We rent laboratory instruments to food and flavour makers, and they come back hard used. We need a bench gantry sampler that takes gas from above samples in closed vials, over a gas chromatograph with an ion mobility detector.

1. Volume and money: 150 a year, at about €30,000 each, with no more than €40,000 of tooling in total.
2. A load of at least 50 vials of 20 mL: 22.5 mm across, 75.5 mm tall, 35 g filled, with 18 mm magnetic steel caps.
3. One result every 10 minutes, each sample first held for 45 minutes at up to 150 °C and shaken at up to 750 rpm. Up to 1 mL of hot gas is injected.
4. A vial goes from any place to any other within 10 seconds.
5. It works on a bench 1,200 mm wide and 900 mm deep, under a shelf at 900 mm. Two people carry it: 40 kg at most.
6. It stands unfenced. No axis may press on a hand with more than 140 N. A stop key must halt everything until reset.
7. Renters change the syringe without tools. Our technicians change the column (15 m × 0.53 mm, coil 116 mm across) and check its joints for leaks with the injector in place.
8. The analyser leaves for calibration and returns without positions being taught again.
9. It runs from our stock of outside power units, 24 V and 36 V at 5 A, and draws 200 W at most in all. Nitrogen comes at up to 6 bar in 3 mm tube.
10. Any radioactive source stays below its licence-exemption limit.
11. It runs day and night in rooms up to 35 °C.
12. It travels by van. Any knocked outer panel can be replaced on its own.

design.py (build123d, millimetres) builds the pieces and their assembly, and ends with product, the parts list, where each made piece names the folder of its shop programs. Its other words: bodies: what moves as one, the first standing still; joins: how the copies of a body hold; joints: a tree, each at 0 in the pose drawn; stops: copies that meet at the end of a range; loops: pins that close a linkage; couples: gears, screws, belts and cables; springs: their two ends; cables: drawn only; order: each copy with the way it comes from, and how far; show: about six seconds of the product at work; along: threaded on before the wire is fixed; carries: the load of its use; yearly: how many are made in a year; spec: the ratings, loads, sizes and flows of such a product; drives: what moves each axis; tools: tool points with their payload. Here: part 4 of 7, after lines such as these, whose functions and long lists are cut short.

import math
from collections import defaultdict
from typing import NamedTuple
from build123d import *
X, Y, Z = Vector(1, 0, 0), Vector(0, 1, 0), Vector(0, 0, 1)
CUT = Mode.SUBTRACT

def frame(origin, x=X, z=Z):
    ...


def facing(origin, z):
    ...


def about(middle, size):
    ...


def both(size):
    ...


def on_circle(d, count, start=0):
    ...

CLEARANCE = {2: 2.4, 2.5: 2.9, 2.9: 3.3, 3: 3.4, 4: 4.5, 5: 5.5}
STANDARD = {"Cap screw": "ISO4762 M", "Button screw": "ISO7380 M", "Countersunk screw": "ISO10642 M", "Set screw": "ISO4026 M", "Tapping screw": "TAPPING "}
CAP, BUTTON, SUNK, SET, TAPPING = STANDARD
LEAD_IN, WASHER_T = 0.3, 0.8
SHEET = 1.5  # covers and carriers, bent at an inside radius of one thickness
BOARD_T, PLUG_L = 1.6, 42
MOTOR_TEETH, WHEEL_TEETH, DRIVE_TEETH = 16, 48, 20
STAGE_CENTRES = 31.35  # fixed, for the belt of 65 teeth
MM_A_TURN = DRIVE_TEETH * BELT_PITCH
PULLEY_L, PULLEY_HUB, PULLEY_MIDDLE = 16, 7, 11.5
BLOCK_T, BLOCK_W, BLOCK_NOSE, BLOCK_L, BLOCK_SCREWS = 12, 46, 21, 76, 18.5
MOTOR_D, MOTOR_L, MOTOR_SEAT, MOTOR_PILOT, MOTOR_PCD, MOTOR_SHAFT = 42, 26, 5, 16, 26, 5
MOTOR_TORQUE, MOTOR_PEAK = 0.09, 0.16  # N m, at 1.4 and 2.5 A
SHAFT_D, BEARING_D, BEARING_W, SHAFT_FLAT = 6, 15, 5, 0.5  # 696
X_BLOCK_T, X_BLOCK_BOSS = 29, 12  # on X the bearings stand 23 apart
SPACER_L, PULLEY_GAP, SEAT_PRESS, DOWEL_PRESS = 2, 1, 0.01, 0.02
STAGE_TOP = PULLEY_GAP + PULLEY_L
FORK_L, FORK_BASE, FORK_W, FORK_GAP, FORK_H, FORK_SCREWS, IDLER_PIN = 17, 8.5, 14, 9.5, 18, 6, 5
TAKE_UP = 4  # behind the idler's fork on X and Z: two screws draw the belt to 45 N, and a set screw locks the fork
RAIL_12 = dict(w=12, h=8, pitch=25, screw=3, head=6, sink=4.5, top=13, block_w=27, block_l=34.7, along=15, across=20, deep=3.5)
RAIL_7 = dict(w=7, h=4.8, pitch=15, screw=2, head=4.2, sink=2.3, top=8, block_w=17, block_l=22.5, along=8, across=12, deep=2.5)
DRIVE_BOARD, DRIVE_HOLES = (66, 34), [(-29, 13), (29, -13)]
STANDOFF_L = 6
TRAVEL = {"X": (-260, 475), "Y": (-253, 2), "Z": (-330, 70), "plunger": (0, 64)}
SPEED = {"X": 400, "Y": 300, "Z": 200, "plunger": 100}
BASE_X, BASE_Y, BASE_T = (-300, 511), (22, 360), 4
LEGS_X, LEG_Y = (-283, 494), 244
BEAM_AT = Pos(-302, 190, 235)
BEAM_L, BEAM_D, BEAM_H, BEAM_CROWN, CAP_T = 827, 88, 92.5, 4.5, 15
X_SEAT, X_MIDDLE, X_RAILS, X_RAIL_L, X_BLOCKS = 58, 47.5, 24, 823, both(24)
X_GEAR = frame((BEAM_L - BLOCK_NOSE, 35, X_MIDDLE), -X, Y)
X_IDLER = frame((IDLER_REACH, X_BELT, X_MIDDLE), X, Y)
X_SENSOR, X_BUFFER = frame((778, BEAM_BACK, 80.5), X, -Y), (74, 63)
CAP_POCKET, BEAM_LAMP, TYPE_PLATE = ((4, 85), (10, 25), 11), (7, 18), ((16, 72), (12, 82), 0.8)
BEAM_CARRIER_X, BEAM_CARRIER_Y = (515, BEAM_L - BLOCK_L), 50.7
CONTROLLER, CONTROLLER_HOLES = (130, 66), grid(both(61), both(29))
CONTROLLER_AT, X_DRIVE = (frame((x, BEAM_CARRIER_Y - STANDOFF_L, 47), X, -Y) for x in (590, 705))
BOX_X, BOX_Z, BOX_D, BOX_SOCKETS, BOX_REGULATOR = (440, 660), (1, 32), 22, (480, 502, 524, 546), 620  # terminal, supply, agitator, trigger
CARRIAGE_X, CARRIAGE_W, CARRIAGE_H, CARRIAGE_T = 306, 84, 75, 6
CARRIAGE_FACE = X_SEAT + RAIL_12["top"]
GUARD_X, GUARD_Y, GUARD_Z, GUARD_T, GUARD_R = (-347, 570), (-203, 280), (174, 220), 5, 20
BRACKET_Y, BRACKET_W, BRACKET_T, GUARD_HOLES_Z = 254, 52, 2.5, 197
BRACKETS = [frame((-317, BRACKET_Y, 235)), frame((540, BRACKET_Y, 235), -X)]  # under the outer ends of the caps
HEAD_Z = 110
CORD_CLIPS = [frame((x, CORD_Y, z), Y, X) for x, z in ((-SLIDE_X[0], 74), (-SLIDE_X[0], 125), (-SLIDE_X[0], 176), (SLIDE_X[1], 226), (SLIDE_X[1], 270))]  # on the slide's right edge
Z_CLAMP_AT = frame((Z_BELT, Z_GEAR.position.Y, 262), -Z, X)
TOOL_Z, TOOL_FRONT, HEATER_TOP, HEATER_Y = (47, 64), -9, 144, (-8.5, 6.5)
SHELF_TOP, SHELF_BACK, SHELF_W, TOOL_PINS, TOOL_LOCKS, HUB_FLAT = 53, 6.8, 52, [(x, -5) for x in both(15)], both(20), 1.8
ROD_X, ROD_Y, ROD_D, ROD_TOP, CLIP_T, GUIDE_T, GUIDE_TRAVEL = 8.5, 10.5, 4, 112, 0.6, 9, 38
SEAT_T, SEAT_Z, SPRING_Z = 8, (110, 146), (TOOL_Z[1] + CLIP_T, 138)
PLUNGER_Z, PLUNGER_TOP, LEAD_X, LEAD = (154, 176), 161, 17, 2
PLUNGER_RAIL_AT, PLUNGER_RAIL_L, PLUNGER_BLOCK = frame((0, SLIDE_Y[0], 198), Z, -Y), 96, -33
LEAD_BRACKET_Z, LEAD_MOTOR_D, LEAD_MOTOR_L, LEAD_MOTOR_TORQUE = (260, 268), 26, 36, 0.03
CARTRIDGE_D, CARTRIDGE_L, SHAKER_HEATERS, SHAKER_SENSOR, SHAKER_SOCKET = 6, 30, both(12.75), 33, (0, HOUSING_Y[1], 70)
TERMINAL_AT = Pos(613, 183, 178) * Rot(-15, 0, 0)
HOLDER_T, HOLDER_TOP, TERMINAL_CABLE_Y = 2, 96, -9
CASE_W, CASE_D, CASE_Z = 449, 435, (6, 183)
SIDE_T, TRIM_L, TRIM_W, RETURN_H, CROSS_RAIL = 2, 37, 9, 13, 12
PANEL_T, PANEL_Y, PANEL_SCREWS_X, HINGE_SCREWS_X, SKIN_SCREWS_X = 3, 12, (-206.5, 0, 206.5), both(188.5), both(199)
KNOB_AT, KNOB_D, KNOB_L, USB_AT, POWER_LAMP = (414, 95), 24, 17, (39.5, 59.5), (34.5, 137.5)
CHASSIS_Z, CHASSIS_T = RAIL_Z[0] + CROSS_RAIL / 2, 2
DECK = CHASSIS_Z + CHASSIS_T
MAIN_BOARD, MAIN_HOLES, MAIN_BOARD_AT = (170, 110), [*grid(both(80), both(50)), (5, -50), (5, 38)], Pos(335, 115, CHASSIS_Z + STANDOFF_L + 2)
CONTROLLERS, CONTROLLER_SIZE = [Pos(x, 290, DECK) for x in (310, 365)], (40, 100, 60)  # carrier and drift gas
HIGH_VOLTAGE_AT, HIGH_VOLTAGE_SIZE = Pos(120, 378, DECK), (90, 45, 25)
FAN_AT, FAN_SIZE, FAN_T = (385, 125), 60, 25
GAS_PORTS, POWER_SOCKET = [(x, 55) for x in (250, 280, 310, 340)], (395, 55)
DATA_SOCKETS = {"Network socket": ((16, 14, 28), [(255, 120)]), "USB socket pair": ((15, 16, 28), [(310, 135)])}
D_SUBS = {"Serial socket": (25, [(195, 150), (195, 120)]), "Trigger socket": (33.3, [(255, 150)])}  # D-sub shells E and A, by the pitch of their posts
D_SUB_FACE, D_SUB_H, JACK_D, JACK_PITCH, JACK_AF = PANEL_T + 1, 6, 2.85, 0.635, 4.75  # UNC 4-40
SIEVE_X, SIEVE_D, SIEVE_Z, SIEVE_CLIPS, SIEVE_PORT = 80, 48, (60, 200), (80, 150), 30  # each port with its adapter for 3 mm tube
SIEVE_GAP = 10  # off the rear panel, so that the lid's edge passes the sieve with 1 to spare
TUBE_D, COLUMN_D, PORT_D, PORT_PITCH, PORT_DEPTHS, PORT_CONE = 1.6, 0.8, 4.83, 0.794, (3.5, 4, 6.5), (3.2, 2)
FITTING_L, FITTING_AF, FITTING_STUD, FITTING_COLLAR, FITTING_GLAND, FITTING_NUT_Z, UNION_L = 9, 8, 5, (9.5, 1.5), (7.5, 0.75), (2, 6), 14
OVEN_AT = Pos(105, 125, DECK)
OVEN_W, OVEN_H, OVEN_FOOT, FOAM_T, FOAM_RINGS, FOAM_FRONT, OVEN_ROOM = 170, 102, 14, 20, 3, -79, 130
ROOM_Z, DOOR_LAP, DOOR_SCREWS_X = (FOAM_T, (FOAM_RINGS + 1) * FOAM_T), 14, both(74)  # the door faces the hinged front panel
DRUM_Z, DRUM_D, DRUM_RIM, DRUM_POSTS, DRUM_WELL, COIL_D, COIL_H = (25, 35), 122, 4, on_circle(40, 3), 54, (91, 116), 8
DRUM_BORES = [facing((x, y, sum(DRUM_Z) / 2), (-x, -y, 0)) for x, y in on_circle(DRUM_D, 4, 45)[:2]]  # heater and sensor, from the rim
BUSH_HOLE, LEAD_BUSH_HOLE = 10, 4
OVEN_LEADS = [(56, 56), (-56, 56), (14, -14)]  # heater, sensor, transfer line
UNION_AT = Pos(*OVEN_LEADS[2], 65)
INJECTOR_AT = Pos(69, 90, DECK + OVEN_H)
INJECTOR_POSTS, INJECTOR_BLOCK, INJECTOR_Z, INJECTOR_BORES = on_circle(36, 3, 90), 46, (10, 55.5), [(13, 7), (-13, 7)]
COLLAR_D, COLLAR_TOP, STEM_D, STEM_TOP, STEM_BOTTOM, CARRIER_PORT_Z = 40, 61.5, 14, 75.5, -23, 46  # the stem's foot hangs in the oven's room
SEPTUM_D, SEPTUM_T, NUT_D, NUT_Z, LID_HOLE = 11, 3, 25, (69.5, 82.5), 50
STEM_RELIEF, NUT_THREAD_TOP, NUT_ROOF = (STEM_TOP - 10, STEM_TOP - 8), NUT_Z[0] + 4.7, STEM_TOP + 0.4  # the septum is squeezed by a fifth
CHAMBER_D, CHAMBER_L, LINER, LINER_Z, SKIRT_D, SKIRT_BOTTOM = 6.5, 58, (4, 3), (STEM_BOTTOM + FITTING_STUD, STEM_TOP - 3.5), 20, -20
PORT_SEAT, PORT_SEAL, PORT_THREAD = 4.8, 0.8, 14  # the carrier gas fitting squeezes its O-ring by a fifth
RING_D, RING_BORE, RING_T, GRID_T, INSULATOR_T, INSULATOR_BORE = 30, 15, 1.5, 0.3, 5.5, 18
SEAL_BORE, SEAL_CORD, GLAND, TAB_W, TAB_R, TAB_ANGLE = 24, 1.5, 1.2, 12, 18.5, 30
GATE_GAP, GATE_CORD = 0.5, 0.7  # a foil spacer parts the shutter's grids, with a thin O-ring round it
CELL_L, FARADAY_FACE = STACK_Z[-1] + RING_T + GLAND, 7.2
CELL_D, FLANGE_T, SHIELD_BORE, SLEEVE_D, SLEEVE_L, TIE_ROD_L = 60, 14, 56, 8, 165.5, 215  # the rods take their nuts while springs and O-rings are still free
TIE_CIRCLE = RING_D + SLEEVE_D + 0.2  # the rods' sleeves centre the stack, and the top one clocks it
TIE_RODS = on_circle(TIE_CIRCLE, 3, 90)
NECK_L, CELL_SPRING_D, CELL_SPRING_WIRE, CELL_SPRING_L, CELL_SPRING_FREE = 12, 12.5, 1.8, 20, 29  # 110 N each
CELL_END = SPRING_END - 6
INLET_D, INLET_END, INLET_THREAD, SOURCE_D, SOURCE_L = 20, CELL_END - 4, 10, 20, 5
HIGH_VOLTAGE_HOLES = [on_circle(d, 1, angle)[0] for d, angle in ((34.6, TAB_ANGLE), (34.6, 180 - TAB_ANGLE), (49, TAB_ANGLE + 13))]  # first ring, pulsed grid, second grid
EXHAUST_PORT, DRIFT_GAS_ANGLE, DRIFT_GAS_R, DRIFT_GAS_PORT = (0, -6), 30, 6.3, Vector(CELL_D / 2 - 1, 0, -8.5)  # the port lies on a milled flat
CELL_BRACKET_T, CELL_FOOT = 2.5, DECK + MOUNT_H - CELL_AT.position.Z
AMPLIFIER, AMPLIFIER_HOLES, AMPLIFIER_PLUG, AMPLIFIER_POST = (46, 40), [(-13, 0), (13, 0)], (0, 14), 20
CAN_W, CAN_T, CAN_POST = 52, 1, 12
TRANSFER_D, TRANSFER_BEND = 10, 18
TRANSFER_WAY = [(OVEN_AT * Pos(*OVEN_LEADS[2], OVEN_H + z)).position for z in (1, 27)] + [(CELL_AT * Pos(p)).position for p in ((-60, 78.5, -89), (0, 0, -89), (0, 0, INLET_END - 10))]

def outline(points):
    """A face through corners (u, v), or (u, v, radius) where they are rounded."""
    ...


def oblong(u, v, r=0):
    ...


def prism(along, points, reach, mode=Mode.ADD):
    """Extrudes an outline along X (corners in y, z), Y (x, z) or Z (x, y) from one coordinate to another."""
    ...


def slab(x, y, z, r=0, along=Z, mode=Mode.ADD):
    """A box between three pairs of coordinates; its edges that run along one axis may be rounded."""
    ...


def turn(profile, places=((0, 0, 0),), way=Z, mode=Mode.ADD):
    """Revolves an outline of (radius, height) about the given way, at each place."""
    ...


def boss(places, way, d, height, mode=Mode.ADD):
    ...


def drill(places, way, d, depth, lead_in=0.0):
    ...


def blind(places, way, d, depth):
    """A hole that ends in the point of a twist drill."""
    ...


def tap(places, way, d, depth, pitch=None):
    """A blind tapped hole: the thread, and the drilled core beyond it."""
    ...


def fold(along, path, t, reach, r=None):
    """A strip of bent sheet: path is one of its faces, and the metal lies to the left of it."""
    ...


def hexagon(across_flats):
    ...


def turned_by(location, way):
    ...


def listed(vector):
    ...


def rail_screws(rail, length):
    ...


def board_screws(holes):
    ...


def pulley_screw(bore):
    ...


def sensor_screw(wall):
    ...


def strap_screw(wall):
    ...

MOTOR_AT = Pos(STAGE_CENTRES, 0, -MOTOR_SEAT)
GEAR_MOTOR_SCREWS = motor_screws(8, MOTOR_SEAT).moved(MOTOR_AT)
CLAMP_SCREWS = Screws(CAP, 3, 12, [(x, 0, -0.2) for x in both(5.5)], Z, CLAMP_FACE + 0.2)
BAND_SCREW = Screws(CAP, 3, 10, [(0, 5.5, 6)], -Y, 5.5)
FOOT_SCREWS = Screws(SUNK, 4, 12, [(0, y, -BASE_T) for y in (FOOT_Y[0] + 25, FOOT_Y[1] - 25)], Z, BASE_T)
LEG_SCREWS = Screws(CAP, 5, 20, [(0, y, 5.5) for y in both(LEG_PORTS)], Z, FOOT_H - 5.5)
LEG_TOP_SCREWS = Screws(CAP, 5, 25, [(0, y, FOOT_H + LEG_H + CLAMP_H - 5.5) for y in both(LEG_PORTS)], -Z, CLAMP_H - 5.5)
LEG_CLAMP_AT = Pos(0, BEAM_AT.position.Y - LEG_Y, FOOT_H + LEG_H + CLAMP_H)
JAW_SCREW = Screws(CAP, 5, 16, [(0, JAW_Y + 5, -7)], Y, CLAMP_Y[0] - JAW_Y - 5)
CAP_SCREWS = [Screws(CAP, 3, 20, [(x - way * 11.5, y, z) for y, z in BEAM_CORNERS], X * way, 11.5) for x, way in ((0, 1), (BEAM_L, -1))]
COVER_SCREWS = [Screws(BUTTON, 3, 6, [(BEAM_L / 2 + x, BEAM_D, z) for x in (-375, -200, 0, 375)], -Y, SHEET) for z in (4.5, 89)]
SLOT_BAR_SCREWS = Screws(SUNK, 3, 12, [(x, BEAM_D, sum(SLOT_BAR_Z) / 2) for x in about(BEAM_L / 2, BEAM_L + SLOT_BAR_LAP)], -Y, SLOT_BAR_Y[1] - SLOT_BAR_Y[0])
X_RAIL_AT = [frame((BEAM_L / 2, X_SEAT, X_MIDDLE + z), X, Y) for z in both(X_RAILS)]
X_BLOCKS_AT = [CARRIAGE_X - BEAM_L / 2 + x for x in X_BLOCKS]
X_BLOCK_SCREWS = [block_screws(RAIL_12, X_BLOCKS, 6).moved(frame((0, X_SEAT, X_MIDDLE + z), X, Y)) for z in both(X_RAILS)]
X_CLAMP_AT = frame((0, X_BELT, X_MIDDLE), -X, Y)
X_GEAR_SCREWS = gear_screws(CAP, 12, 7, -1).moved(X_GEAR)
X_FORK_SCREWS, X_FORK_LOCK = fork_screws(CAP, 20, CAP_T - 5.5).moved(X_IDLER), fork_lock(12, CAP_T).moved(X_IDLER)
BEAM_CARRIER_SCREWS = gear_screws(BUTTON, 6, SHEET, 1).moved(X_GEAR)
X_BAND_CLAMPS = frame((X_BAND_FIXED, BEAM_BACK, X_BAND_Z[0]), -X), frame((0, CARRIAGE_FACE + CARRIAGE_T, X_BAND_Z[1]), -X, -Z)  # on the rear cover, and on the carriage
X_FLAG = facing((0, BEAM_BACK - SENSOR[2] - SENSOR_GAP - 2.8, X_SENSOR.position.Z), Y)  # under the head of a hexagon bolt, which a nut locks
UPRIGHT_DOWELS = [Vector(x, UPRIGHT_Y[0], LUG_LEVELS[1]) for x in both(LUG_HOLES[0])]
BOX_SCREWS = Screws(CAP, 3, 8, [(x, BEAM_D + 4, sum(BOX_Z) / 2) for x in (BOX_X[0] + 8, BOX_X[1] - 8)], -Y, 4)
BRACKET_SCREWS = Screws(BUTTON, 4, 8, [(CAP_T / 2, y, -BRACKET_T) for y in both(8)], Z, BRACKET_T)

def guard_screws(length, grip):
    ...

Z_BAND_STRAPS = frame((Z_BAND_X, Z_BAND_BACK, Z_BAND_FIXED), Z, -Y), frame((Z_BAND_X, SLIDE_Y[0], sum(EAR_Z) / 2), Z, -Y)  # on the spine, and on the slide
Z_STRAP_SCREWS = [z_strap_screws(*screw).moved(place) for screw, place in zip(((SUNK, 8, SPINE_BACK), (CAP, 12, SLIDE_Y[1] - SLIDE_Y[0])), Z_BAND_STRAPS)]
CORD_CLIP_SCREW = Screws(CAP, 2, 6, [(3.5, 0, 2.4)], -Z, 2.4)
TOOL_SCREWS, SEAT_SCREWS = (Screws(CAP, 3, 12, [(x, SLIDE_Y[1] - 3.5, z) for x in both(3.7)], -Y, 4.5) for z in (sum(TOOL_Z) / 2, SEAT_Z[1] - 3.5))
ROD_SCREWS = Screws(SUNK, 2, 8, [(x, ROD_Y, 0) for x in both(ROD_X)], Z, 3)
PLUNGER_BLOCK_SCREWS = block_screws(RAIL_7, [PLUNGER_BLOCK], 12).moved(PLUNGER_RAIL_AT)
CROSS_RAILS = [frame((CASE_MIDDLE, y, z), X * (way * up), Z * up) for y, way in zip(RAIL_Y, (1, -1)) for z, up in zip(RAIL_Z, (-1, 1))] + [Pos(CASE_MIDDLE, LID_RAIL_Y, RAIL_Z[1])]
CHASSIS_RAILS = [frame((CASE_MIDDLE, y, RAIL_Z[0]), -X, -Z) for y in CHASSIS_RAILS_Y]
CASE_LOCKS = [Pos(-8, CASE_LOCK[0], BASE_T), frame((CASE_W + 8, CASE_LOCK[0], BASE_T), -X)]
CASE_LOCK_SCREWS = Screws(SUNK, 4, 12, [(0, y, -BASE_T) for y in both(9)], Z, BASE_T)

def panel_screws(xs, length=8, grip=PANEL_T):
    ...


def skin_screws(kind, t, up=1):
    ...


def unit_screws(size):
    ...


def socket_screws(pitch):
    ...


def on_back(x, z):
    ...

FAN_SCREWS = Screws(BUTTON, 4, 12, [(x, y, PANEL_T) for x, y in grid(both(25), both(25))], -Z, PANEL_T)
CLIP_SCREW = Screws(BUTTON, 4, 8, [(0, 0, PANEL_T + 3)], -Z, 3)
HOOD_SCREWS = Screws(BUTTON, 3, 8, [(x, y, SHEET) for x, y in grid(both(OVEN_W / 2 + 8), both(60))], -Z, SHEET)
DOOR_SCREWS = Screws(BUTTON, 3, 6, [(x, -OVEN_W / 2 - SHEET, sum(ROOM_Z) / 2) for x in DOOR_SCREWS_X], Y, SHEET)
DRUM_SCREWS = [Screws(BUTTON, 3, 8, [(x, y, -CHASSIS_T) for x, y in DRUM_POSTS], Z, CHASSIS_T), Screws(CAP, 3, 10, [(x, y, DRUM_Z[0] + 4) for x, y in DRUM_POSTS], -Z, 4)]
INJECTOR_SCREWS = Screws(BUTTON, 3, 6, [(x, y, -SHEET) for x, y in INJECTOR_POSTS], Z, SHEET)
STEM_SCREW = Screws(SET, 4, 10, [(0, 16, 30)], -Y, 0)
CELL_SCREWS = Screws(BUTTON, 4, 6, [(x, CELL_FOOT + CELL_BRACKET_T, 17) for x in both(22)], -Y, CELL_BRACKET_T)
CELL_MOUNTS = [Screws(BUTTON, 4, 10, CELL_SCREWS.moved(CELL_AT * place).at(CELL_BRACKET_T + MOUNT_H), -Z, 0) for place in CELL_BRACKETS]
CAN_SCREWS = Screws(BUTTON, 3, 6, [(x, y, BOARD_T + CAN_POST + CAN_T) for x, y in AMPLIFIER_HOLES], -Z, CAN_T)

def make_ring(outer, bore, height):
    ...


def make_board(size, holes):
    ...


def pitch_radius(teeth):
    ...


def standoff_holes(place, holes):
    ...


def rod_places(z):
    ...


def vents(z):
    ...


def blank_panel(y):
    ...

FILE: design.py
def make_knob_encoder():
    with BuildPart() as encoder:
        slab(both(6), both(6.6), (-6.5, 0))
        boss([(0, 0, 0)], Z, 7, 7)
        drill([(0, 0, 7)], -Z, 6.05, 10)
    return encoder.part


def make_knob_shaft():
    with BuildPart() as shaft:
        boss([(0, 0, -2.5)], Z, 6, 19.5)
        slab(both(3), (-3, -1.5), (8, 17), mode=CUT)
    return shaft.part


def make_knob():
    r, low = KNOB_D / 2, PANEL_T + 1
    with BuildPart() as knob:
        turn([(7, low), (r, low), (r, low + KNOB_L - 1), (r - 1, low + KNOB_L), (0, low + KNOB_L), (0, 17.3), (3.05, 17.3), (3.05, 7.5), (7, 7.5)])
        drill([(0, 0, 12)], -Y, 3, r)
    return knob.part


def make_rear_panel():
    y = (CASE_D - PANEL_Y, CASE_D - PANEL_Y + PANEL_T)
    with BuildPart() as panel:
        blank_panel(y)
        for place in CROSS_RAILS[2:4]:
            panel_screws(PANEL_SCREWS_X).moved(place).clear()
        for k in range(-3, 4):  # fan grille
            slab(about(FAN_AT[0], 2 * math.sqrt(28**2 - (7 * k) ** 2) - 2), y, about(FAN_AT[1] + 7 * k, 4), 1.9, Y, CUT)
        FAN_SCREWS.moved(on_back(*FAN_AT)).clear()
        drill([(x, y[0], z) for x, z in (*GAS_PORTS, POWER_SOCKET)], Y, 12.4, PANEL_T)
        for (w, h, pitch), places in DATA_SOCKETS.values():
            for x, z in places:
                slab(about(x, w + 0.6), y, about(z, h + 0.6), 1, Y, CUT)
                drill(socket_screws(pitch).moved(on_back(x, z)).places, -Y, 3.2, PANEL_T)
        for pitch, places in D_SUBS.values():  # the standard's cut-outs, 20.5 and 28.8 x 11.4
            for x, z in places:
                slab(about(x, pitch - 4.5), y, about(z, 11.4), 2, Y, CUT)
                drill([(post, y[0], z) for post in about(x, pitch)], Y, 3.1, PANEL_T)
        for z in SIEVE_CLIPS:
            CLIP_SCREW.moved(on_back(SIEVE_X, z)).clinch(PANEL_T)
    return panel.part


def make_data_socket(w, h, pitch):
    with BuildPart() as socket:
        slab(about(0, pitch + 7), about(0, h + 4), (-6, 0), 1)
        slab(about(0, w), about(0, h), (-16, PANEL_T + 1), 1)
        slab(about(0, w - 2.5), about(0, h - 2.5), (-2, PANEL_T + 1), mode=CUT)
        socket_screws(pitch).tap(6)
    return socket.part


def d_shell(pitch, grow):
    """Outline of a D-sub socket's nose, or of a shell round it."""
    w, h = (pitch - 8.65) / 2 + grow, 3.95 + grow
    slope = 2 * h * math.tan(math.radians(10))
    return [(slope - w, -h, 2 + grow), (w - slope, -h, 2 + grow), (w, h, 2 + grow), (-w, h, 2 + grow)]


def make_d_sub(pitch):
    """Its flange lies on the outside of the panel, so that a plug goes fully home"""
    with BuildPart() as socket:
        slab(about(0, pitch + 5.8), about(0, 12.5), (PANEL_T, D_SUB_FACE), 1)
        slab(about(0, pitch - 5.8), about(0, 10.7), (-8, PANEL_T), 2)
        prism(Z, d_shell(pitch, 0), (D_SUB_FACE, D_SUB_FACE + D_SUB_H))
        drill([(x, 0, PANEL_T) for x in about(0, pitch)], Z, 3.1, 1)
    return socket.part


def make_jack_post():
    with BuildPart() as post:
        prism(Z, hexagon(JACK_AF), (0, D_SUB_H))
        boss([(0, 0, 0)], -Z, JACK_D, 8)
        drill([(0, 0, D_SUB_H)], -Z, JACK_D, 5)
    return post.part


def make_trigger_plug():
    """With its two locking screws"""
    pitch, face = D_SUBS["Trigger socket"][0], D_SUB_FACE + D_SUB_H
    half = pitch / 2 + 3
    with BuildPart() as plug:
        prism(Z, d_shell(pitch, 0.7), (D_SUB_FACE + 0.3, face))
        prism(Z, d_shell(pitch, 0.2), (D_SUB_FACE, face), CUT)
        prism(Y, [(-half, face), (half, face), (half, 24, 2), (6, 42, 2), (-6, 42, 2), (-half, 24, 2)], about(0, 15))
        boss([(x, 0, face) for x in about(0, pitch)], -Z, JACK_D, 4)
        boss([(x, 0, face + 5) for x in about(0, pitch)], Z, 5, 24)
    return plug.part


def make_gas_port():
    """Bulkhead union for 3 mm tube, with its 12 mm nut"""
    with BuildPart() as port:
        boss([(0, 0, -12)], Z, 12, 12)
        prism(Z, hexagon(15), (0, 4))
        prism(Z, hexagon(12), (4, 16))
        drill([(0, 0, -12)], Z, 3.1, 28)
    return port.part


def make_fan():
    with BuildPart() as fan:
        slab(about(0, FAN_SIZE), about(0, FAN_SIZE), (-FAN_T, 0), 4)
        drill([(0, 0, 0)], -Z, FAN_SIZE - 3, FAN_T)
        FAN_SCREWS.tap(FAN_T)
        boss([(0, 0, -2)], Z, 26, 2)
        slab(about(0, FAN_SIZE - 2), both(1.5), (-2, 0))
        slab(both(1.5), about(0, FAN_SIZE - 2), (-2, 0))
        boss([(0, 0, -2)], -Z, 4, 12)
    return fan.part


def make_fan_rotor():
    with BuildPart() as rotor:
        with PolarLocations(19, 7), Locations(Location((0, 0, -13), (35, 0, 0))):
            Box(16, 1, 18)
        boss([(0, 0, -3)], -Z, 26, 20)
        drill([(0, 0, -3)], -Z, 4.1, 11.2)
    return rotor.part


def make_sieve():
    r, length = SIEVE_D / 2, SIEVE_Z[1] - SIEVE_Z[0]
    with BuildPart() as sieve:
        turn([(0, -SIEVE_PORT), (5, -SIEVE_PORT), (5, 0), (r, 0, 5), (r, length, 5), (5, length), (5, length + SIEVE_PORT), (0, length + SIEVE_PORT)])
    return sieve.part


def make_sieve_clip():
    r, middle = SIEVE_D / 2, PANEL_T + SIEVE_GAP + SIEVE_D / 2
    with BuildPart() as clip:
        boss([(0, -8, middle)], Y, SIEVE_D + 5, 16)
        slab(both(9), both(8), (PANEL_T, middle - r + 2))
        drill([(0, -8, middle)], Y, SIEVE_D, 16)
        slab(both(2 * r), both(8), (middle + 10, middle + 2 * r), mode=CUT)
        CLIP_SCREW.clear(sunk=8)
    return clip.part


def make_chassis():
    z = (CHASSIS_Z, DECK)
    with BuildPart() as chassis:
        slab((SHEET + SIDE_T + 0.5, CASE_W - SHEET - SIDE_T - 0.5), (PANEL_Y + 0.5, CASE_D - PANEL_Y - 0.5), z, 3)
        for place in CROSS_RAILS[:4:2]:
            skin_screws(BUTTON, CHASSIS_T, -1).moved(place).clear()
        for place in CHASSIS_RAILS:
            skin_screws(SUNK, CHASSIS_T, -1).moved(place).clear()
        vents(z)
        HOOD_SCREWS.moved(OVEN_AT).clinch(CHASSIS_T)
        DRUM_SCREWS[0].moved(OVEN_AT).clear()
        for screws in CELL_MOUNTS:
            screws.clinch(CHASSIS_T)
        for place, size in ((CONTROLLERS[0], CONTROLLER_SIZE), (CONTROLLERS[1], CONTROLLER_SIZE), (HIGH_VOLTAGE_AT, HIGH_VOLTAGE_SIZE)):
            unit_screws(size).moved(place).clear()
        standoff_holes(MAIN_BOARD_AT * Pos(0, 0, -2), MAIN_HOLES)
    return chassis.part


def make_boxed_unit(size, ports=()):
    with BuildPart() as unit:
        slab(about(0, size[0]), about(0, size[1]), (0, size[2]), 2)
        for y in ports:
            boss([(0, y * size[1] / 2, 15)], Y * y, 9, 10)
        unit_screws(size).tap(6)
    return unit.part


def make_main_board():
    return make_board(MAIN_BOARD, MAIN_HOLES)


def make_processor_module():
    with BuildPart() as module:
        slab(both(34), both(19), (0, 1.6), 1)
        slab((-26, -6), both(10), (1.6, 3.4))
        slab((2, 26), both(8), (1.6, 2.8))
    return module.part


# ---------------------------------------------------------------- oven and injector


def injector_in_oven():
    return OVEN_AT.inverse() * INJECTOR_AT


def make_oven_hood():
    half, flat = OVEN_W / 2, OVEN_W / 2 - 2 * SHEET - 0.5
    with BuildPart() as hood:
        fold(Y, [(half + OVEN_FOOT, SHEET), (half, SHEET), (half, OVEN_H), (-half, OVEN_H), (-half, SHEET), (-half - OVEN_FOOT, SHEET)], SHEET, both(flat))
        fold(X, [(half, 1), (half, OVEN_H), (-half, OVEN_H), (-half, 1)], SHEET, both(flat))
        HOOD_SCREWS.clear()
        INJECTOR_SCREWS.moved(injector_in_oven()).clear()
        drill([injector_in_oven().position], -Z, SKIRT_D + 4, SHEET)
        drill([(x, y, OVEN_H) for x, y in OVEN_LEADS], -Z, BUSH_HOLE, SHEET)
        slab(about(0, OVEN_ROOM + 2), (-half, SHEET - half), (ROOM_Z[0] - 2, ROOM_Z[1] + 2), 3, Y, CUT)
        DOOR_SCREWS.clinch(SHEET)
    return hood.part


def make_oven_door():
    with BuildPart() as door:
        slab(both(OVEN_ROOM / 2 + DOOR_LAP), (-OVEN_W / 2 - SHEET, -OVEN_W / 2), (ROOM_Z[0] - DOOR_LAP / 2, ROOM_Z[1] + DOOR_LAP / 2), 3, Y)
        DOOR_SCREWS.clear()
    return door.part


def make_foam_plug():
    with BuildPart() as foam:
        slab(about(0, OVEN_ROOM - 0.6), (-OVEN_W / 2, FOAM_T - OVEN_W / 2), about(sum(ROOM_Z) / 2, FOAM_RINGS * FOAM_T - 0.6), 1, Y)
    return foam.part


def foam_blank():
    slab(about(0, OVEN_W - 4), (FOAM_FRONT, OVEN_W / 2 - 2), (0, FOAM_T), 5)


def make_foam_floor():
    with BuildPart() as foam:
        foam_blank()
        drill([(x, y, 0) for x, y in DRUM_POSTS], Z, 16, FOAM_T)
    return foam.part


def make_foam_ring():
    with BuildPart() as foam:
        foam_blank()
        slab(about(0, OVEN_ROOM), (-OVEN_W, OVEN_ROOM / 2), (0, FOAM_T), 5, mode=CUT)  # open to the door
    return foam.part


def make_foam_roof():
    at = injector_in_oven().position
    with BuildPart() as foam:
        foam_blank()
        drill([(at.X, at.Y, 0)], Z, 43, FOAM_T)
        drill([(x, y, 0) for x, y in OVEN_LEADS], Z, 15, FOAM_T)
    return foam.part


def make_column_drum():
    """A heated dish: the column's coil lifts over its rim and comes out through the door"""
    (low, top), r, rim = DRUM_Z, DRUM_D / 2, COIL_D[1] / 2 + 0.5
    with BuildPart() as drum:
        turn([(0, low), (r, low), (r, top + DRUM_RIM), (rim, top + DRUM_RIM), (rim, top), (DRUM_WELL / 2, top), (DRUM_WELL / 2, low + 4), (0, low + 4)])
        for place, d, depth in zip(DRUM_BORES, (CARTRIDGE_D + 0.1, 3.1), (CARTRIDGE_L, 20)):
            blind([place.position], turned_by(place, Z), d, depth)
        DRUM_SCREWS[1].clear()
    return drum.part


def make_post(length, male):
    """A hexagon standoff M3, tapped at its foot; at its head it has a stud or another tapped hole."""
    with BuildPart() as post:
        prism(Z, hexagon(5.5), (0, length))
        drill([(0, 0, 0)], Z, 3, 7)
        boss([(0, 0, length)], Z if male else -Z, 3, 6 if male else 7, Mode.ADD if male else CUT)
    return post.part


def make_injector_block():
    """Its skirt keeps the column warm down into the oven"""
    low, top = INJECTOR_Z
    with BuildPart() as block:
        boss([(0, 0, low)], Z, INJECTOR_BLOCK, top - low)
        boss([(0, 0, low)], -Z, SKIRT_D, low - SKIRT_BOTTOM)
        drill([(0, 0, top)], -Z, 12.1, top - SKIRT_BOTTOM, LEAD_IN)
        tap([(x, y, low) for x, y in INJECTOR_POSTS], Z, 3, 7)
        blind([(*INJECTOR_BORES[0], low)], Z, CARTRIDGE_D + 0.1, CARTRIDGE_L)
        blind([(*INJECTOR_BORES[1], low)], Z, 3.1, 20)
        drill([(0, 0, STEM_SCREW.places[0][2])], Y, 4, INJECTOR_BLOCK)
        drill([(0, 0, CARRIER_PORT_Z)], Y, 5, INJECTOR_BLOCK)  # tapped M5 for the carrier gas fitting
    return block.part


def make_injector_collar():
    r, low = COLLAR_D / 2, INJECTOR_Z[1]
    with BuildPart() as collar:
        turn([(6.1, low), (r, low), (r, COLLAR_TOP - 0.6), (r - 0.6, COLLAR_TOP), (6.1, COLLAR_TOP)])
    return collar.part


def make_injector_body():
    r, top, seat = STEM_D / 2, STEM_TOP, STEM_TOP - SEPTUM_T + 1
    with BuildPart() as body:
        turn([(0, STEM_BOTTOM), (5.5, STEM_BOTTOM), (6, STEM_BOTTOM + 0.5), (6, COLLAR_TOP), (r, COLLAR_TOP), (r, top - 1.6), (r - 0.65, top - 1), (r - 0.65, top), (SEPTUM_D / 2, top), (SEPTUM_D / 2, seat), (0, seat)])
        turn(oblong((r - 0.75, r), STEM_RELIEF), mode=CUT)
        drill([(0, 0, seat)], -Z, CHAMBER_D, CHAMBER_L)  # the carrier gas rises round the liner, sweeps the septum and goes down inside it, past the needle
        drill([(0, 0, STEM_BOTTOM)], Z, LINER[0] + 0.1, seat - STEM_BOTTOM)
        tap([(0, 0, STEM_BOTTOM)], Z, 5, 6.5)
        drill([(0, 0, STEM_BOTTOM)], Z, *FITTING_GLAND)
        drill([(0, 0, CARRIER_PORT_Z)], Y, 1.6, r)
        drill([(0, PORT_SEAT, CARRIER_PORT_Z)], Y, 4.2, r)  # seat of the fitting's O-ring
    return body.part


def make_septum():
    """The kind sold for samplers: a pilot hole halfway through leads the needle, which pierces the rest"""
    with BuildPart() as septum:
        boss([(0, 0, 0)], Z, SEPTUM_D, SEPTUM_T)
        drill([(0, 0, SEPTUM_T)], -Z, 0.7, SEPTUM_T / 2)
    return septum.part


def make_septum_nut():
    r, (low, top), roof = NUT_D / 2, NUT_Z, NUT_ROOF
    with BuildPart() as nut:
        turn([(STEM_D / 2, low), (r - 0.5, low), (r, low + 0.5), (r, top - 0.5), (r - 0.5, top), (5, top), (1, top - 4), (1, roof), (6.5, roof), (6.5, NUT_THREAD_TOP), (STEM_D / 2, NUT_THREAD_TOP)])
    return nut.part


def make_cable_bush(hole=BUSH_HOLE, bore=6):
    r, inside = hole / 2, bore / 2
    with BuildPart() as bush:
        turn([(inside, -3), (r, -3), (r + 0.05, -1.5), (r + 0.05, 0), (1.3 * r, 0), (1.3 * r, 1), (inside, 1)])
    return bush.part


def make_tube_fitting(length, nose=0.0):
    with BuildPart() as fitting:
        boss([(0, 0, 0)], -Z, 5, length)
        if nose:
            boss([(0, 0, -length)], -Z, 4, nose)
        prism(Z, hexagon(7), (0, 10))
        drill([(0, 0, 10)], -Z, 1.6, length + nose + 10)
    return fitting.part


def compression_port(mouth, way):
    (_, thread_end, cone_end), (wide, narrow) = PORT_DEPTHS, PORT_CONE
    turn([(0, 0), (PORT_D / 2, 0), (PORT_D / 2, thread_end), (wide / 2, thread_end), (narrow / 2, cone_end), (0, cone_end)], [mouth], way, CUT)


def make_sealed_fitting():
    """Its collar bears on a flat seat, and shuts the O-ring's gland there"""
    with BuildPart() as fitting:
        boss([(0, 0, 0)], -Z, 5, FITTING_STUD)
        boss([(0, 0, 0)], Z, *FITTING_COLLAR)
        prism(Z, hexagon(FITTING_AF), (FITTING_COLLAR[1], FITTING_L))
        drill([(0, 0, FITTING_L)], -Z, TUBE_D, FITTING_L + FITTING_STUD)
        compression_port((0, 0, FITTING_L), -Z)
    return fitting.part


def make_column_union():
    with BuildPart() as union:
        prism(Z, hexagon(FITTING_AF), about(0, UNION_L))
        drill([(0, 0, UNION_L / 2)], -Z, TUBE_D, UNION_L)
        for side in both(1):
            compression_port((0, 0, side * UNION_L / 2), Z * -side)
    return union.part


def make_ferrule(bore):
    """Drawn from its port's mouth, as is the nut that drives it into the cone"""
    (back, thread_end, cone_end), (wide, narrow) = PORT_DEPTHS, PORT_CONE
    with BuildPart() as ferrule:
        turn([(bore / 2, -cone_end), (narrow / 2, -cone_end), (wide / 2, -thread_end), (wide / 2, -back), (bore / 2, -back)])
    return ferrule.part


def make_fitting_nut():
    with BuildPart() as nut:
        boss([(0, 0, -PORT_DEPTHS[0])], Z, PORT_D, PORT_DEPTHS[0] + FITTING_NUT_Z[0])
        prism(Z, hexagon(6.35), FITTING_NUT_Z)
        drill([(0, 0, FITTING_NUT_Z[1])], -Z, TUBE_D + 0.1, PORT_DEPTHS[0] + FITTING_NUT_Z[1])
    return nut.part


def make_transfer_line():
    """Its 1/16 inch tube runs from the union in the oven to the cell's fitting"""
    with BuildPart() as sleeve:
        with BuildLine():
            FilletPolyline(*TRANSFER_WAY, radius=TRANSFER_BEND)
        with BuildSketch(Plane(TRANSFER_WAY[0], z_dir=Z)):
            Circle(TRANSFER_D / 2)
            Circle(1, mode=CUT)
        sweep()
        foot, end = ROOM_Z[1] - OVEN_H, UNION_AT.position.Z - OVEN_H - 0.5
        turn([(1, 0), (3.03, 0), (3.03, foot), (TUBE_D / 2, foot), (TUBE_D / 2, end), (COLUMN_D / 2, end), (COLUMN_D / 2, foot + 1), (1, foot + 1)], TRANSFER_WAY[:1])
    return sleeve.part


# ---------------------------------------------------------------- drift cell


def make_inlet_flange():
    """It floats in the shield, and three springs press it on the stack; its neck lengthens the creepage from 5 kV to 25 mm."""
    r, seal, back = SHIELD_BORE / 2 - 0.4, SEAL_BORE / 2, -NECK_L - FLANGE_T
    with BuildPart() as flange:
        turn([(0, INLET_END), (INLET_D / 2, INLET_END), (INLET_D / 2, back), (r, back), (r, -NECK_L), (RING_D / 2, -NECK_L), (RING_D / 2, -GLAND), (seal, -GLAND), (seal, 0), (0, 0)])
        drill([(x, y, back) for x, y in TIE_RODS], Z, SLEEVE_D + 0.1, FLANGE_T)
        drill([(x, y, back) for x, y in HIGH_VOLTAGE_HOLES], Z, 2, FLANGE_T)
        drill([(0, 0, 0)], -Z, SOURCE_D + 0.1, SOURCE_L)
        drill([(0, 0, 0), (*EXHAUST_PORT, 0)], -Z, 2.2, -INLET_END)
        drill([(0, 0, INLET_END), (*EXHAUST_PORT, INLET_END)], Z, 3, 29)
        tap([(0, 0, INLET_END)], Z, 5, INLET_THREAD + 1.2)
    return flange.part


def make_collector_flange():
    """Its face is z = 0, and the shield stands on its step. Its land earths the last ring, and with it the divider."""
    r, step, port = CELL_D / 2, SHIELD_BORE / 2 - 0.1, DRIFT_GAS_PORT
    with BuildPart() as flange:
        turn([(0, -FLANGE_T), (r, -FLANGE_T), (r, -3), (step, -3), (step, 0), (SEAL_BORE / 2, 0), (SEAL_BORE / 2, GLAND), (0, GLAND)])
        slab((port.X, CELL_D), both(r), (-FLANGE_T, 0), mode=CUT)
        drill([(x, y, 0) for x, y in on_circle(TIE_CIRCLE, 3, 90 - DRIFT_GAS_ANGLE)], -Z, CLEARANCE[4], FLANGE_T)
        drill([(0, 0, GLAND)], -Z, 6, FLANGE_T + GLAND)
        drill([(DRIFT_GAS_R, 0, GLAND)], -Z, 1.6, GLAND - port.Z)
        blind([port], -X, 2.5, port.X - DRIFT_GAS_R + 1)
        tap([port], -X, 5, 6.2)
        drill([port], -X, *FITTING_GLAND)
        tap([(x, y, -FLANGE_T) for x, y in on_circle(2 * AMPLIFIER_HOLES[1][0], 2, -DRIFT_GAS_ANGLE)], Z, 3, 7)
    return flange.part


def make_gate_spacer():
    return make_ring(SEAL_BORE, INSULATOR_BORE, GATE_GAP)


def make_insulator():
    """Its lands set the rings' pitch and the squeeze of the two O-rings that lie round them."""
    seal, r, top = SEAL_BORE / 2, RING_D / 2, INSULATOR_T
    with BuildPart() as insulator:
        turn([(INSULATOR_BORE / 2, 0), (seal, 0), (seal, GLAND), (r, GLAND), (r, top - GLAND), (seal, top - GLAND), (seal, top), (INSULATOR_BORE / 2, top)])
    return insulator.part


def make_radial_part(span):
    """A resistor or capacitor whose two leads lie along the facing sides of two tabs."""
    lead = 0.5
    with BuildPart() as part:
        slab((TAB_R + 0.5, TAB_R + 3.5), both(1.25), (0, span), 1, Y)
        for z in (0, span - lead):
            slab((RING_D / 2 + 0.5, TAB_R + 2), about(0, lead), (z, z + lead))
    return part.part


def electrode(t):
    """A disc with a tab that stands clear of the insulators, for the iron, and a fork that rides on the top rod's sleeve."""
    boss([(0, 0, 0)], Z, RING_D, t)
    for angle in (TAB_ANGLE, 90):
        extrude(Rot(0, 0, angle) * outline(oblong((RING_BORE / 2 + 2, TAB_R), about(0, TAB_W), 1)), amount=t, dir=Z)
    drill([(*TIE_RODS[0], 0)], Z, SLEEVE_D + 0.2, t)


def make_drift_ring():
    with BuildPart() as ring:
        electrode(RING_T)
        drill([(0, 0, 0)], Z, RING_BORE, RING_T)
    return ring.part


def make_ion_grid():
    """Two, 0.5 apart with their bars in line, are the shutter, and the third is the aperture grid."""
    with BuildPart() as grid_disc:
        electrode(GRID_T)
        for k in range(-5, 6):
            slab(about(1.2 * k, 0.7), both(math.sqrt((RING_BORE / 2) ** 2 - (1.2 * k) ** 2)), (0, GRID_T), 0.3, mode=CUT)
    return grid_disc.part


def make_collector_bush():
    top = FARADAY_FACE - 1.5
    with BuildPart() as bush:
        turn([(1.5, -FLANGE_T), (2.7, -FLANGE_T), (3.03, 0.6 - FLANGE_T), (3.03, GLAND), (5, GLAND), (5, top), (1.5, top)])
    return bush.part


def make_faraday_plate():
    back = FARADAY_FACE - 1.5
    with BuildPart() as plate:
        turn([(0, -FLANGE_T - 2), (1.2, -FLANGE_T - 2), (1.53, -FLANGE_T - 1.4), (1.53, back), (6.5, back), (6.5, FARADAY_FACE), (0, FARADAY_FACE)])
    return plate.part


def make_cell_shield():
    """The rods' outer nuts clamp it between collector and inlet bracket; the stack inside is held by the springs and inner nuts alone."""
    with BuildPart() as shield:
        turn(oblong((SHIELD_BORE / 2, CELL_D / 2), (CELL_END, CELL_L + 3)))
    return shield.part


def make_cell_bracket():
    t = CELL_BRACKET_T
    with BuildPart() as bracket:
        fold(X, [(CELL_FOOT, 25), (CELL_FOOT, 0), (CELL_D / 2, 0)], t, about(0, CELL_D))
        drill([(0, 0, 0)], Z, INLET_D + 1, t)
        slab(both(AMPLIFIER_HOLES[1][0] + 3.6), both(3.6), (0, t), 3.5, mode=CUT)
        drill([(x, y, 0) for x, y in TIE_RODS], Z, CLEARANCE[4], t)
        drill([(-x, y, 0) for x, y in HIGH_VOLTAGE_HOLES], Z, LEAD_BUSH_HOLE, t)
        CELL_SCREWS.clear()
    return bracket.part


def make_amplifier_can():
    """It screens the electrometer and its input; drawn from the board's underside."""
    half, top, low = CAN_W / 2, BOARD_T + CAN_POST + CAN_T, CELL_BRACKET_T + 0.5 - AMPLIFIER_POST
    with BuildPart() as can:
        for along in (X, Y):
            fold(along, [(half, low), (half, top), (-half, top), (-half, low)], CAN_T, both(half - 2 * CAN_T - 0.3))
        drill([(*AMPLIFIER_PLUG, top)], -Z, BUSH_HOLE, CAN_T)
        CAN_SCREWS.clear()
    return can.part


def make_amplifier_board():
    return make_board(AMPLIFIER, AMPLIFIER_HOLES)


# ---------------------------------------------------------------- assembly

PLACES, BODIES, FASTENERS = defaultdict(list), defaultdict(list, frame=[]), {}
JOINS, JOINTS, STOPS, COUPLES, DRIVES = [], [], [], [], []
HERE = Location()


class Bench:
    """Where a unit is put together: it places each copy, gives it to a body and notes the step."""

    def __init__(self, name, origin=HERE, body="frame", steps=None):
        self.name, self.origin, self.body, self.steps = name, origin, body, [] if steps is None else steps

    def at(self, place=HERE, body=None):
        return Bench(self.name, self.origin * place, body or self.body, self.steps)

    def aside(self, name, place=HERE, body=None):
        return Bench(name, self.origin * place, body or self.body)

    def copy(self, piece, place=HERE, body=None):
        PLACES[piece].append(self.origin * place)
        BODIES[body or self.body].append(name := f"{piece}-{len(PLACES[piece])}")
        return name

    def step(self, names, way=Z, travel=30, **how):
        way = {"from": listed(turned_by(self.origin, Vector(way).normalized())), "travel": travel}
        self.steps.append({"put": names, **(how or way)})
        return names

    def put(self, piece, place=HERE, way=Z, travel=30, body=None, join=None, **how):
        return self.put_all(piece, [place], way, travel, body, join, **how)[0]

    def put_all(self, piece, places, way=Z, travel=30, body=None, join=None, **how):
        names = [self.copy(piece, place, body) for place in places]
        JOINS.extend([name, *join] for name in names if join)
        return self.step(names, way, travel, **how)

    def screw(self, screws, body=None, travel=0):
        size = f"{screws.d:g}x{screws.length:g}"
        piece = f"{screws.kind} {'' if screws.kind == TAPPING else 'M'}{size}"
        FASTENERS[piece] = {"bought": STANDARD[screws.kind] + size, "finish": "zinc steel"}
        return self.put_all(piece, [facing(place, -screws.way) for place in screws.places], -screws.way, travel or screws.length + 1, body)

    def clinch(self, screws, sheet, t):
        """Presses a nut for each screw into the far face of a sheet."""
        return self.put_all(f"Clinch nut M{screws.d}", [facing(p, screws.way) for p in screws.at(screws.grip + t)], screws.way, 3, join=(sheet, "press"))

    def bring(self, unit, way=Z, travel=50, **how):
        self.steps.append({"group": unit.name, "steps": unit.steps})
        self.step(["@" + unit.name], way, travel, **how)

    def point(self, *point):
        return listed((self.origin * Pos(*point)).position)

    def joint(self, name, kind, on, at=(0, 0, 0), axis=Z, moves=None, **more):
        JOINTS.append({"name": name, "type": kind, "on": on, "moves": moves or name, "at": self.point(*at), "axis": listed(turned_by(self.origin, axis)), **more})

def gear_unit(bench, axis, place):
    """Builds the gear unit of an axis aside; X has its belt pulley beyond the wheel, Y and Z behind the block."""
    unit, rotor, output = bench.aside(f"{axis} gear unit", place), f"{axis} motor", f"{axis} output"
    block = unit.put("X gear block" if axis == "X" else "Gear block")
    inner, near = [], 1 - BLOCK_T + BEARING_W
    for z, way in ((-X_BLOCK_T, -Z) if axis == "X" else (near - BEARING_W, Z), (near, Z)):
        if axis == "X" and inner:
            unit.put("Bearing spacer", Pos(0, 0, BEARING_W - X_BLOCK_T), body=output)
        rings = unit.step([unit.copy("Shaft bearing outer", Pos(0, 0, z)), unit.copy("Shaft bearing inner", Pos(0, 0, z), output)], way)
        JOINS.append([rings[0], block, "press"])
        inner.append(rings[1])
    shaft = unit.put("X output shaft" if axis == "X" else "Output shaft", way=-Z, travel=70, body=output)
    JOINS.extend([ring, shaft, "press"] for ring in inner)
    motor = unit.step([unit.copy("Servo motor", MOTOR_AT), unit.copy("Servo motor shaft", MOTOR_AT, rotor)], -Z)
    unit.screw(GEAR_MOTOR_SCREWS)
    unit.put("Shaft spacer", Pos(0, 0, PULLEY_GAP - SPACER_L), travel=40, body=output)
    if axis != "X":
        unit.put("Shaft spacer", Pos(0, 0, -BLOCK_T - PULLEY_GAP), -Z, body=output)
    hub_up = frame((0, 0, STAGE_TOP), -X, -Z)
    drive = Pos(0, 0, STAGE_TOP) if axis == "X" else frame((0, 0, -BLOCK_T - PULLEY_GAP), -X, -Z)
    pulleys = []
    for piece, at, bore, body in (("Motor pulley", Pos(STAGE_CENTRES, 0, 0) * hub_up, MOTOR_SHAFT, rotor), ("Belt wheel", hub_up, SHAFT_D, output), ("Drive pulley", drive, SHAFT_D, output)):
        pulleys.append(unit.put(piece, at, Z if at.position.Z > 0 else -Z, 35, body))
        unit.screw(pulley_screw(bore).moved(at), body)
    belt = unit.put("Stage belt", Pos(0, 0, STAGE_TOP - PULLEY_MIDDLE), in_place="wound")  # endless, it slides on together with its two pulleys
    unit.joint(output, "hinge", unit.body)
    unit.joint(rotor, "hinge", unit.body, MOTOR_AT.position)
    COUPLES.append({"follows": rotor, "drive": output, "between": pulleys[:2], "belt": belt})
    newtons = WHEEL_TEETH / MOTOR_TEETH * 0.95 / pitch_radius(DRIVE_TEETH) * 1000
    DRIVES.append({"joint": axis, "by": motor, "rated": round(MOTOR_TORQUE * newtons), "peak": round(MOTOR_PEAK * newtons), "speed": SPEED[axis], "brake": False})
    unit.block, unit.pulley = block, pulleys[2]
    return unit


def idler_unit(bench, axis, place):
    unit = bench.aside(f"{axis} idler unit", place)
    fork = unit.put("Y idler fork", place.inverse()) if axis == "Y" else unit.put("Idler fork")
    unit.pulley, sleeve = unit.step([unit.copy("Idler", body=f"{axis} idler"), unit.copy("Idler sleeve", Pos(0, 0, -FORK_GAP / 2))], X)
    unit.put("Idler pin", Pos(0, 0, -FORK_W / 2), join=(fork, "press"))
    unit.joint(f"{axis} idler", "hinge", unit.body)
    return unit


def long_belt(axis, gear, idler, clamp, bench):
    # Cut from the roll and threaded round the pulleys first. Its ends are pushed into the clamp while the carriage is held off its blocks and the fork's screws are slack; it is drawn closed
    belt = idler.copy(f"{axis} belt")
    bench.step([belt], in_place="wound")
    COUPLES.insert(0, {"follows": f"{axis} output", "drive": axis, "ratio": -360 / MM_A_TURN, "between": [gear.pulley, clamp], "belt": belt})
    COUPLES.append({"follows": f"{axis} idler", "drive": f"{axis} output", "between": [idler.pulley, gear.pulley], "belt": belt})


def guide(bench, piece, rail, length, blocks, body, way=Z, travel=45):
    """A rail with its blocks, screwed down in every hole; the blocks are pushed along to clear the holes under them."""
    block, screws = "Guide block" if rail is RAIL_12 else "Plunger guide block", rail_screws(rail, length)
    names = bench.step([bench.copy(piece), *(bench.copy(block, Pos(x, 0, 0), body) for x in blocks)], way, travel)
    covered = [p for p in screws.places if any(abs(p[0] - x) < (rail["block_l"] + rail["head"]) / 2 for x in blocks)]
    bench.screw(screws._replace(places=[p for p in screws.places if p not in covered]))
    bench.screw(screws._replace(places=covered))
    bench.steps[-1]["aside"] = dict.fromkeys(names[1:], listed(turned_by(bench.origin, X * math.copysign(3 * rail["block_l"], -blocks[0]))))


def home_sensor(bench, wall, **how):
    bench.put("Home sensor", travel=10, **how)
    bench.screw(sensor_screw(wall))


def band_clamp(bench):
    bench.put("Band clamp", way=Y, travel=12)
    bench.screw(BAND_SCREW)


def band_strap(bench, wall):
    bench.put("Band strap", travel=8)
    bench.screw(strap_screw(wall))


def buffer(bench, at, way, on):
    return bench.put("End buffer", facing(at, -way), way, 10, join=(on, "glue"))


def mount_board(bench, piece, holes, sheet, standoff="Clinch standoff", height=STANDOFF_L):
    """A board on standoffs that are pressed into a sheet; the bench stands at the board's underside."""
    bench.put_all(standoff, [Pos(x, y, -height) for x, y in holes], -Z, 10, join=(sheet, "press"))
    bench.put(piece, travel=15)
    bench.screw(board_screws(holes))


def stand(shop):
    unit = shop.aside("stand")
    base = unit.put("Baseplate")
    for place in CASE_LOCKS:
        unit.put("Case lock", place)
        unit.screw(CASE_LOCK_SCREWS.moved(place))
    clamps = []
    for side, x in zip(("left", "right"), LEGS_X):
        leg = unit.aside(f"{side} leg", Pos(x, LEG_Y, BASE_T))
        leg.put("Foot")
        leg.put("Leg")
        leg.screw(LEG_SCREWS)
        leg.put("Leg clamp", LEG_CLAMP_AT)
        clamps.append(leg.origin * LEG_CLAMP_AT)
        leg.screw(LEG_TOP_SCREWS)
        unit.bring(leg)
        unit.screw(FOOT_SCREWS.moved(leg.origin))
    shop.bring(unit)
    return base, clamps


def close_clamps(shop, clamps):
    for place in clamps:
        shop.at(place).put("Clamp jaw", path=[[0, -3.5, 0], [0, 0, -6], [0, -20, 0]])
        shop.at(place).screw(JAW_SCREW)


def panel_socket(bench, at, way, wall, piece="Round socket"):
    bench.put(piece, facing(at, way), way, 20)
    bench.put("Socket nut", facing(Vector(at) - way * wall, -way), -way, 12)


def box_socket(k):
    return BEAM_AT * facing((BOX_SOCKETS[k], BEAM_D + BOX_D, sum(BOX_Z) / 2), Y)


def beam(shop):
    unit = shop.aside("beam", BEAM_AT)
    unit.put("X beam")
    for place in X_RAIL_AT:
        guide(unit.at(place), "X rail", RAIL_12, X_RAIL_L, X_BLOCKS_AT, "carriage")

    left = unit.aside("left end")
    buffer(left, (0, *X_BUFFER), X, left.put("Left cap"))
    idler = idler_unit(left, "X", X_IDLER)
    left.bring(idler, X)
    left.screw(X_FORK_SCREWS)
    left.screw(X_FORK_LOCK, travel=CAP_T + TAKE_UP + 1)
    unit.bring(left, -X)
    unit.screw(CAP_SCREWS[0])

    right = unit.aside("right end")
    cap = right.put("Right cap")
    right.put("Lamp", facing((BEAM_L + BEAM_LAMP[0], CAP_POCKET[0][0] + 1, BEAM_LAMP[1]), -Y), join=(cap, "glue"), path=[[0, 6, 0], [-20, 0, 0]])
    buffer(right, (BEAM_L, *X_BUFFER), -X, cap)
    gear = gear_unit(right, "X", X_GEAR)
    right.bring(gear, -X)
    right.screw(X_GEAR_SCREWS)
    boards = right.aside("beam boards")
    carrier = boards.put("Beam carrier")
    mount_board(boards.at(CONTROLLER_AT), "Controller board", CONTROLLER_HOLES, carrier)
    mount_board(boards.at(X_DRIVE), "Drive board", DRIVE_HOLES, carrier)
    right.bring(boards, -X)
    right.screw(BEAM_CARRIER_SCREWS)
    right.put("Type plate", Pos(BEAM_L + CAP_T - TYPE_PLATE[2], 0, 0), X, join=(cap, "glue"))
    unit.bring(right, X, BEAM_L - BEAM_CARRIER_X[0] + 10)  # all its leads are plugged in, and leave through the cap's pocket
    unit.screw(CAP_SCREWS[1])

    carriage = unit.aside("X carriage", Pos(CARRIAGE_X, 0, 0), "carriage")
    plate = carriage.put("X carriage")
    carriage.put("Flag nut", facing((0, CARRIAGE_FACE + CARRIAGE_T, X_FLAG.position.Z), Y), Y, 10)
    carriage.put("Flag bolt", X_FLAG, Y, 10)
    carriage.put_all("Flag pin", [facing(p + Y * 3, -Y) for p in UPRIGHT_DOWELS], Y, join=(plate, "press"))
    clamp = carriage.put("Belt clamp", X_CLAMP_AT, -Y)
    carriage.screw(CLAMP_SCREWS.moved(X_CLAMP_AT))
    long_belt("X", gear, idler, clamp, unit)
    unit.bring(carriage, Y, 40)
    on_carriage = unit.at(Pos(CARRIAGE_X, 0, 0), "carriage")
    for screws in X_BLOCK_SCREWS:
        on_carriage.screw(screws)
    band_clamp(on_carriage.at(X_BAND_CLAMPS[1]))

    upper = unit.aside("upper cover")
    upper.put("Upper cover")
    home_sensor(upper.at(X_SENSOR), SHEET)
    unit.bring(upper, Y)
    unit.screw(COVER_SCREWS[1])
    unit.put("Slot bar", way=Y)
    unit.screw(SLOT_BAR_SCREWS)
    unit.joint("X", "slide", "frame", (CARRIAGE_X, X_SEAT, X_MIDDLE), X, "carriage", range=TRAVEL["X"])
    return unit


def rear_cover(shop):
    """It goes on after the arm, once the flat cable lies in its clamps."""
    unit = shop.at(BEAM_AT)
    back = unit.aside("beam cover")
    cover = back.put("Rear cover")
    back.clinch(BOX_SCREWS, cover, SHEET)
    back.clinch(BAND_SCREW.moved(X_BAND_CLAMPS[0]), cover, SHEET)
    band_clamp(back.at(X_BAND_CLAMPS[0]))
    box = back.aside("socket box")
    box.put("Socket box")
    for x, piece in zip((*BOX_SOCKETS, BOX_REGULATOR), ("Terminal socket", "Supply socket", "Round socket", "Signal socket", "Purge regulator")):
        panel_socket(box, (x, BEAM_D + BOX_D, sum(BOX_Z) / 2), Y, 3, piece)
    back.bring(box, Y)
    back.screw(BOX_SCREWS)
    unit.bring(back, Y)
    unit.screw(COVER_SCREWS[0])


def guard(shop):
    for side, place in zip(("left", "right"), BRACKETS):
        bracket = shop.aside(f"{side} guard bracket", place)
        bracket.clinch(guard_screws(12, 0), bracket.put("Guard bracket"), BRACKET_T)
        shop.bring(bracket, -Z)
        shop.at(place).screw(BRACKET_SCREWS)
    shop.put("Guard", way=-Y, travel=520)
    shop.put("Terminal holder", TERMINAL_AT, X)
    for place, length, under in zip(BRACKETS, (12, 14), (GUARD_T, GUARD_T + HOLDER_T)):
        for piece, t in (("Guard washer", WASHER_T), ("Spring washer", WASHER_T)):
            shop.at(place).put_all(piece, [facing(p, -X) for p in guard_screws(length, under).places], -X, 10)
            under += t
        shop.at(place).screw(guard_screws(length, under))


def thumb_screw(bench, piece, screw, body=None):
    bench.put_all(piece, [facing(place, -screw.way) for place in screw.places], -screw.way, screw.length + 1, body)


def head(tower):
    """Slide and needle guide; the plunger's motor and the syringe tool follow once the slide is on its blocks."""
    unit = tower.aside("head", Pos(0, 0, HEAD_Z), "slide")
    unit.put("Z slide")
    unit.clamp = unit.put("Belt clamp", Z_CLAMP_AT, -X)
    unit.screw(CLAMP_SCREWS.moved(Z_CLAMP_AT))
    unit.put("Z band strap", Z_BAND_STRAPS[1], -Y)
    unit.screw(Z_STRAP_SCREWS[1])
    for place in CORD_CLIPS:
        unit.at(place).put("Cord clip", travel=10)
        unit.screw(CORD_CLIP_SCREW.moved(place))
    base = unit.aside("tool base")
    base.put_all("Flag pin", [Pos(x, y, TOOL_Z[0]) for x, y in TOOL_PINS], join=(base.put("Tool base"), "press"))
    base.put_all("Guide rod", [Pos(p) for p in rod_places(0)], -Z, 70, "needle guide")
    base.put_all("E-clip", [frame(p, -Y) for p in rod_places(TOOL_Z[1])], Y, 10, "needle guide")
    foot = base.aside("needle guide", body="needle guide")
    foot.put("Vial magnet", way=-Z, join=(foot.put("Needle guide"), "glue"))
    base.bring(foot, -Z)
    base.screw(ROD_SCREWS, "needle guide")
    unit.bring(base, -Y)
    unit.screw(TOOL_SCREWS)
    unit.put_all("Guide spring", [Pos(p) for p in rod_places(SPRING_Z[0])], travel=240)
    unit.put("Spring seat", travel=200)
    unit.screw(SEAT_SCREWS)
    guide(unit.at(PLUNGER_RAIL_AT), "Plunger rail", RAIL_7, PLUNGER_RAIL_L, [PLUNGER_BLOCK], "plunger")
    unit.put("Plunger carriage", way=-Y, body="plunger")
    unit.screw(PLUNGER_BLOCK_SCREWS, "plunger")
    unit.joint("plunger", "slide", "slide", (0, 0, PLUNGER_TOP), range=TRAVEL["plunger"])
    unit.joint("needle guide", "slide", "slide", (0, ROD_Y, TOOL_Z[0]), range=(0, GUIDE_TRAVEL), holds_by="load")
    unit.joint("plunger motor", "hinge", "slide", (LEAD_X, 0, LEAD_BRACKET_Z[1]))
    return unit
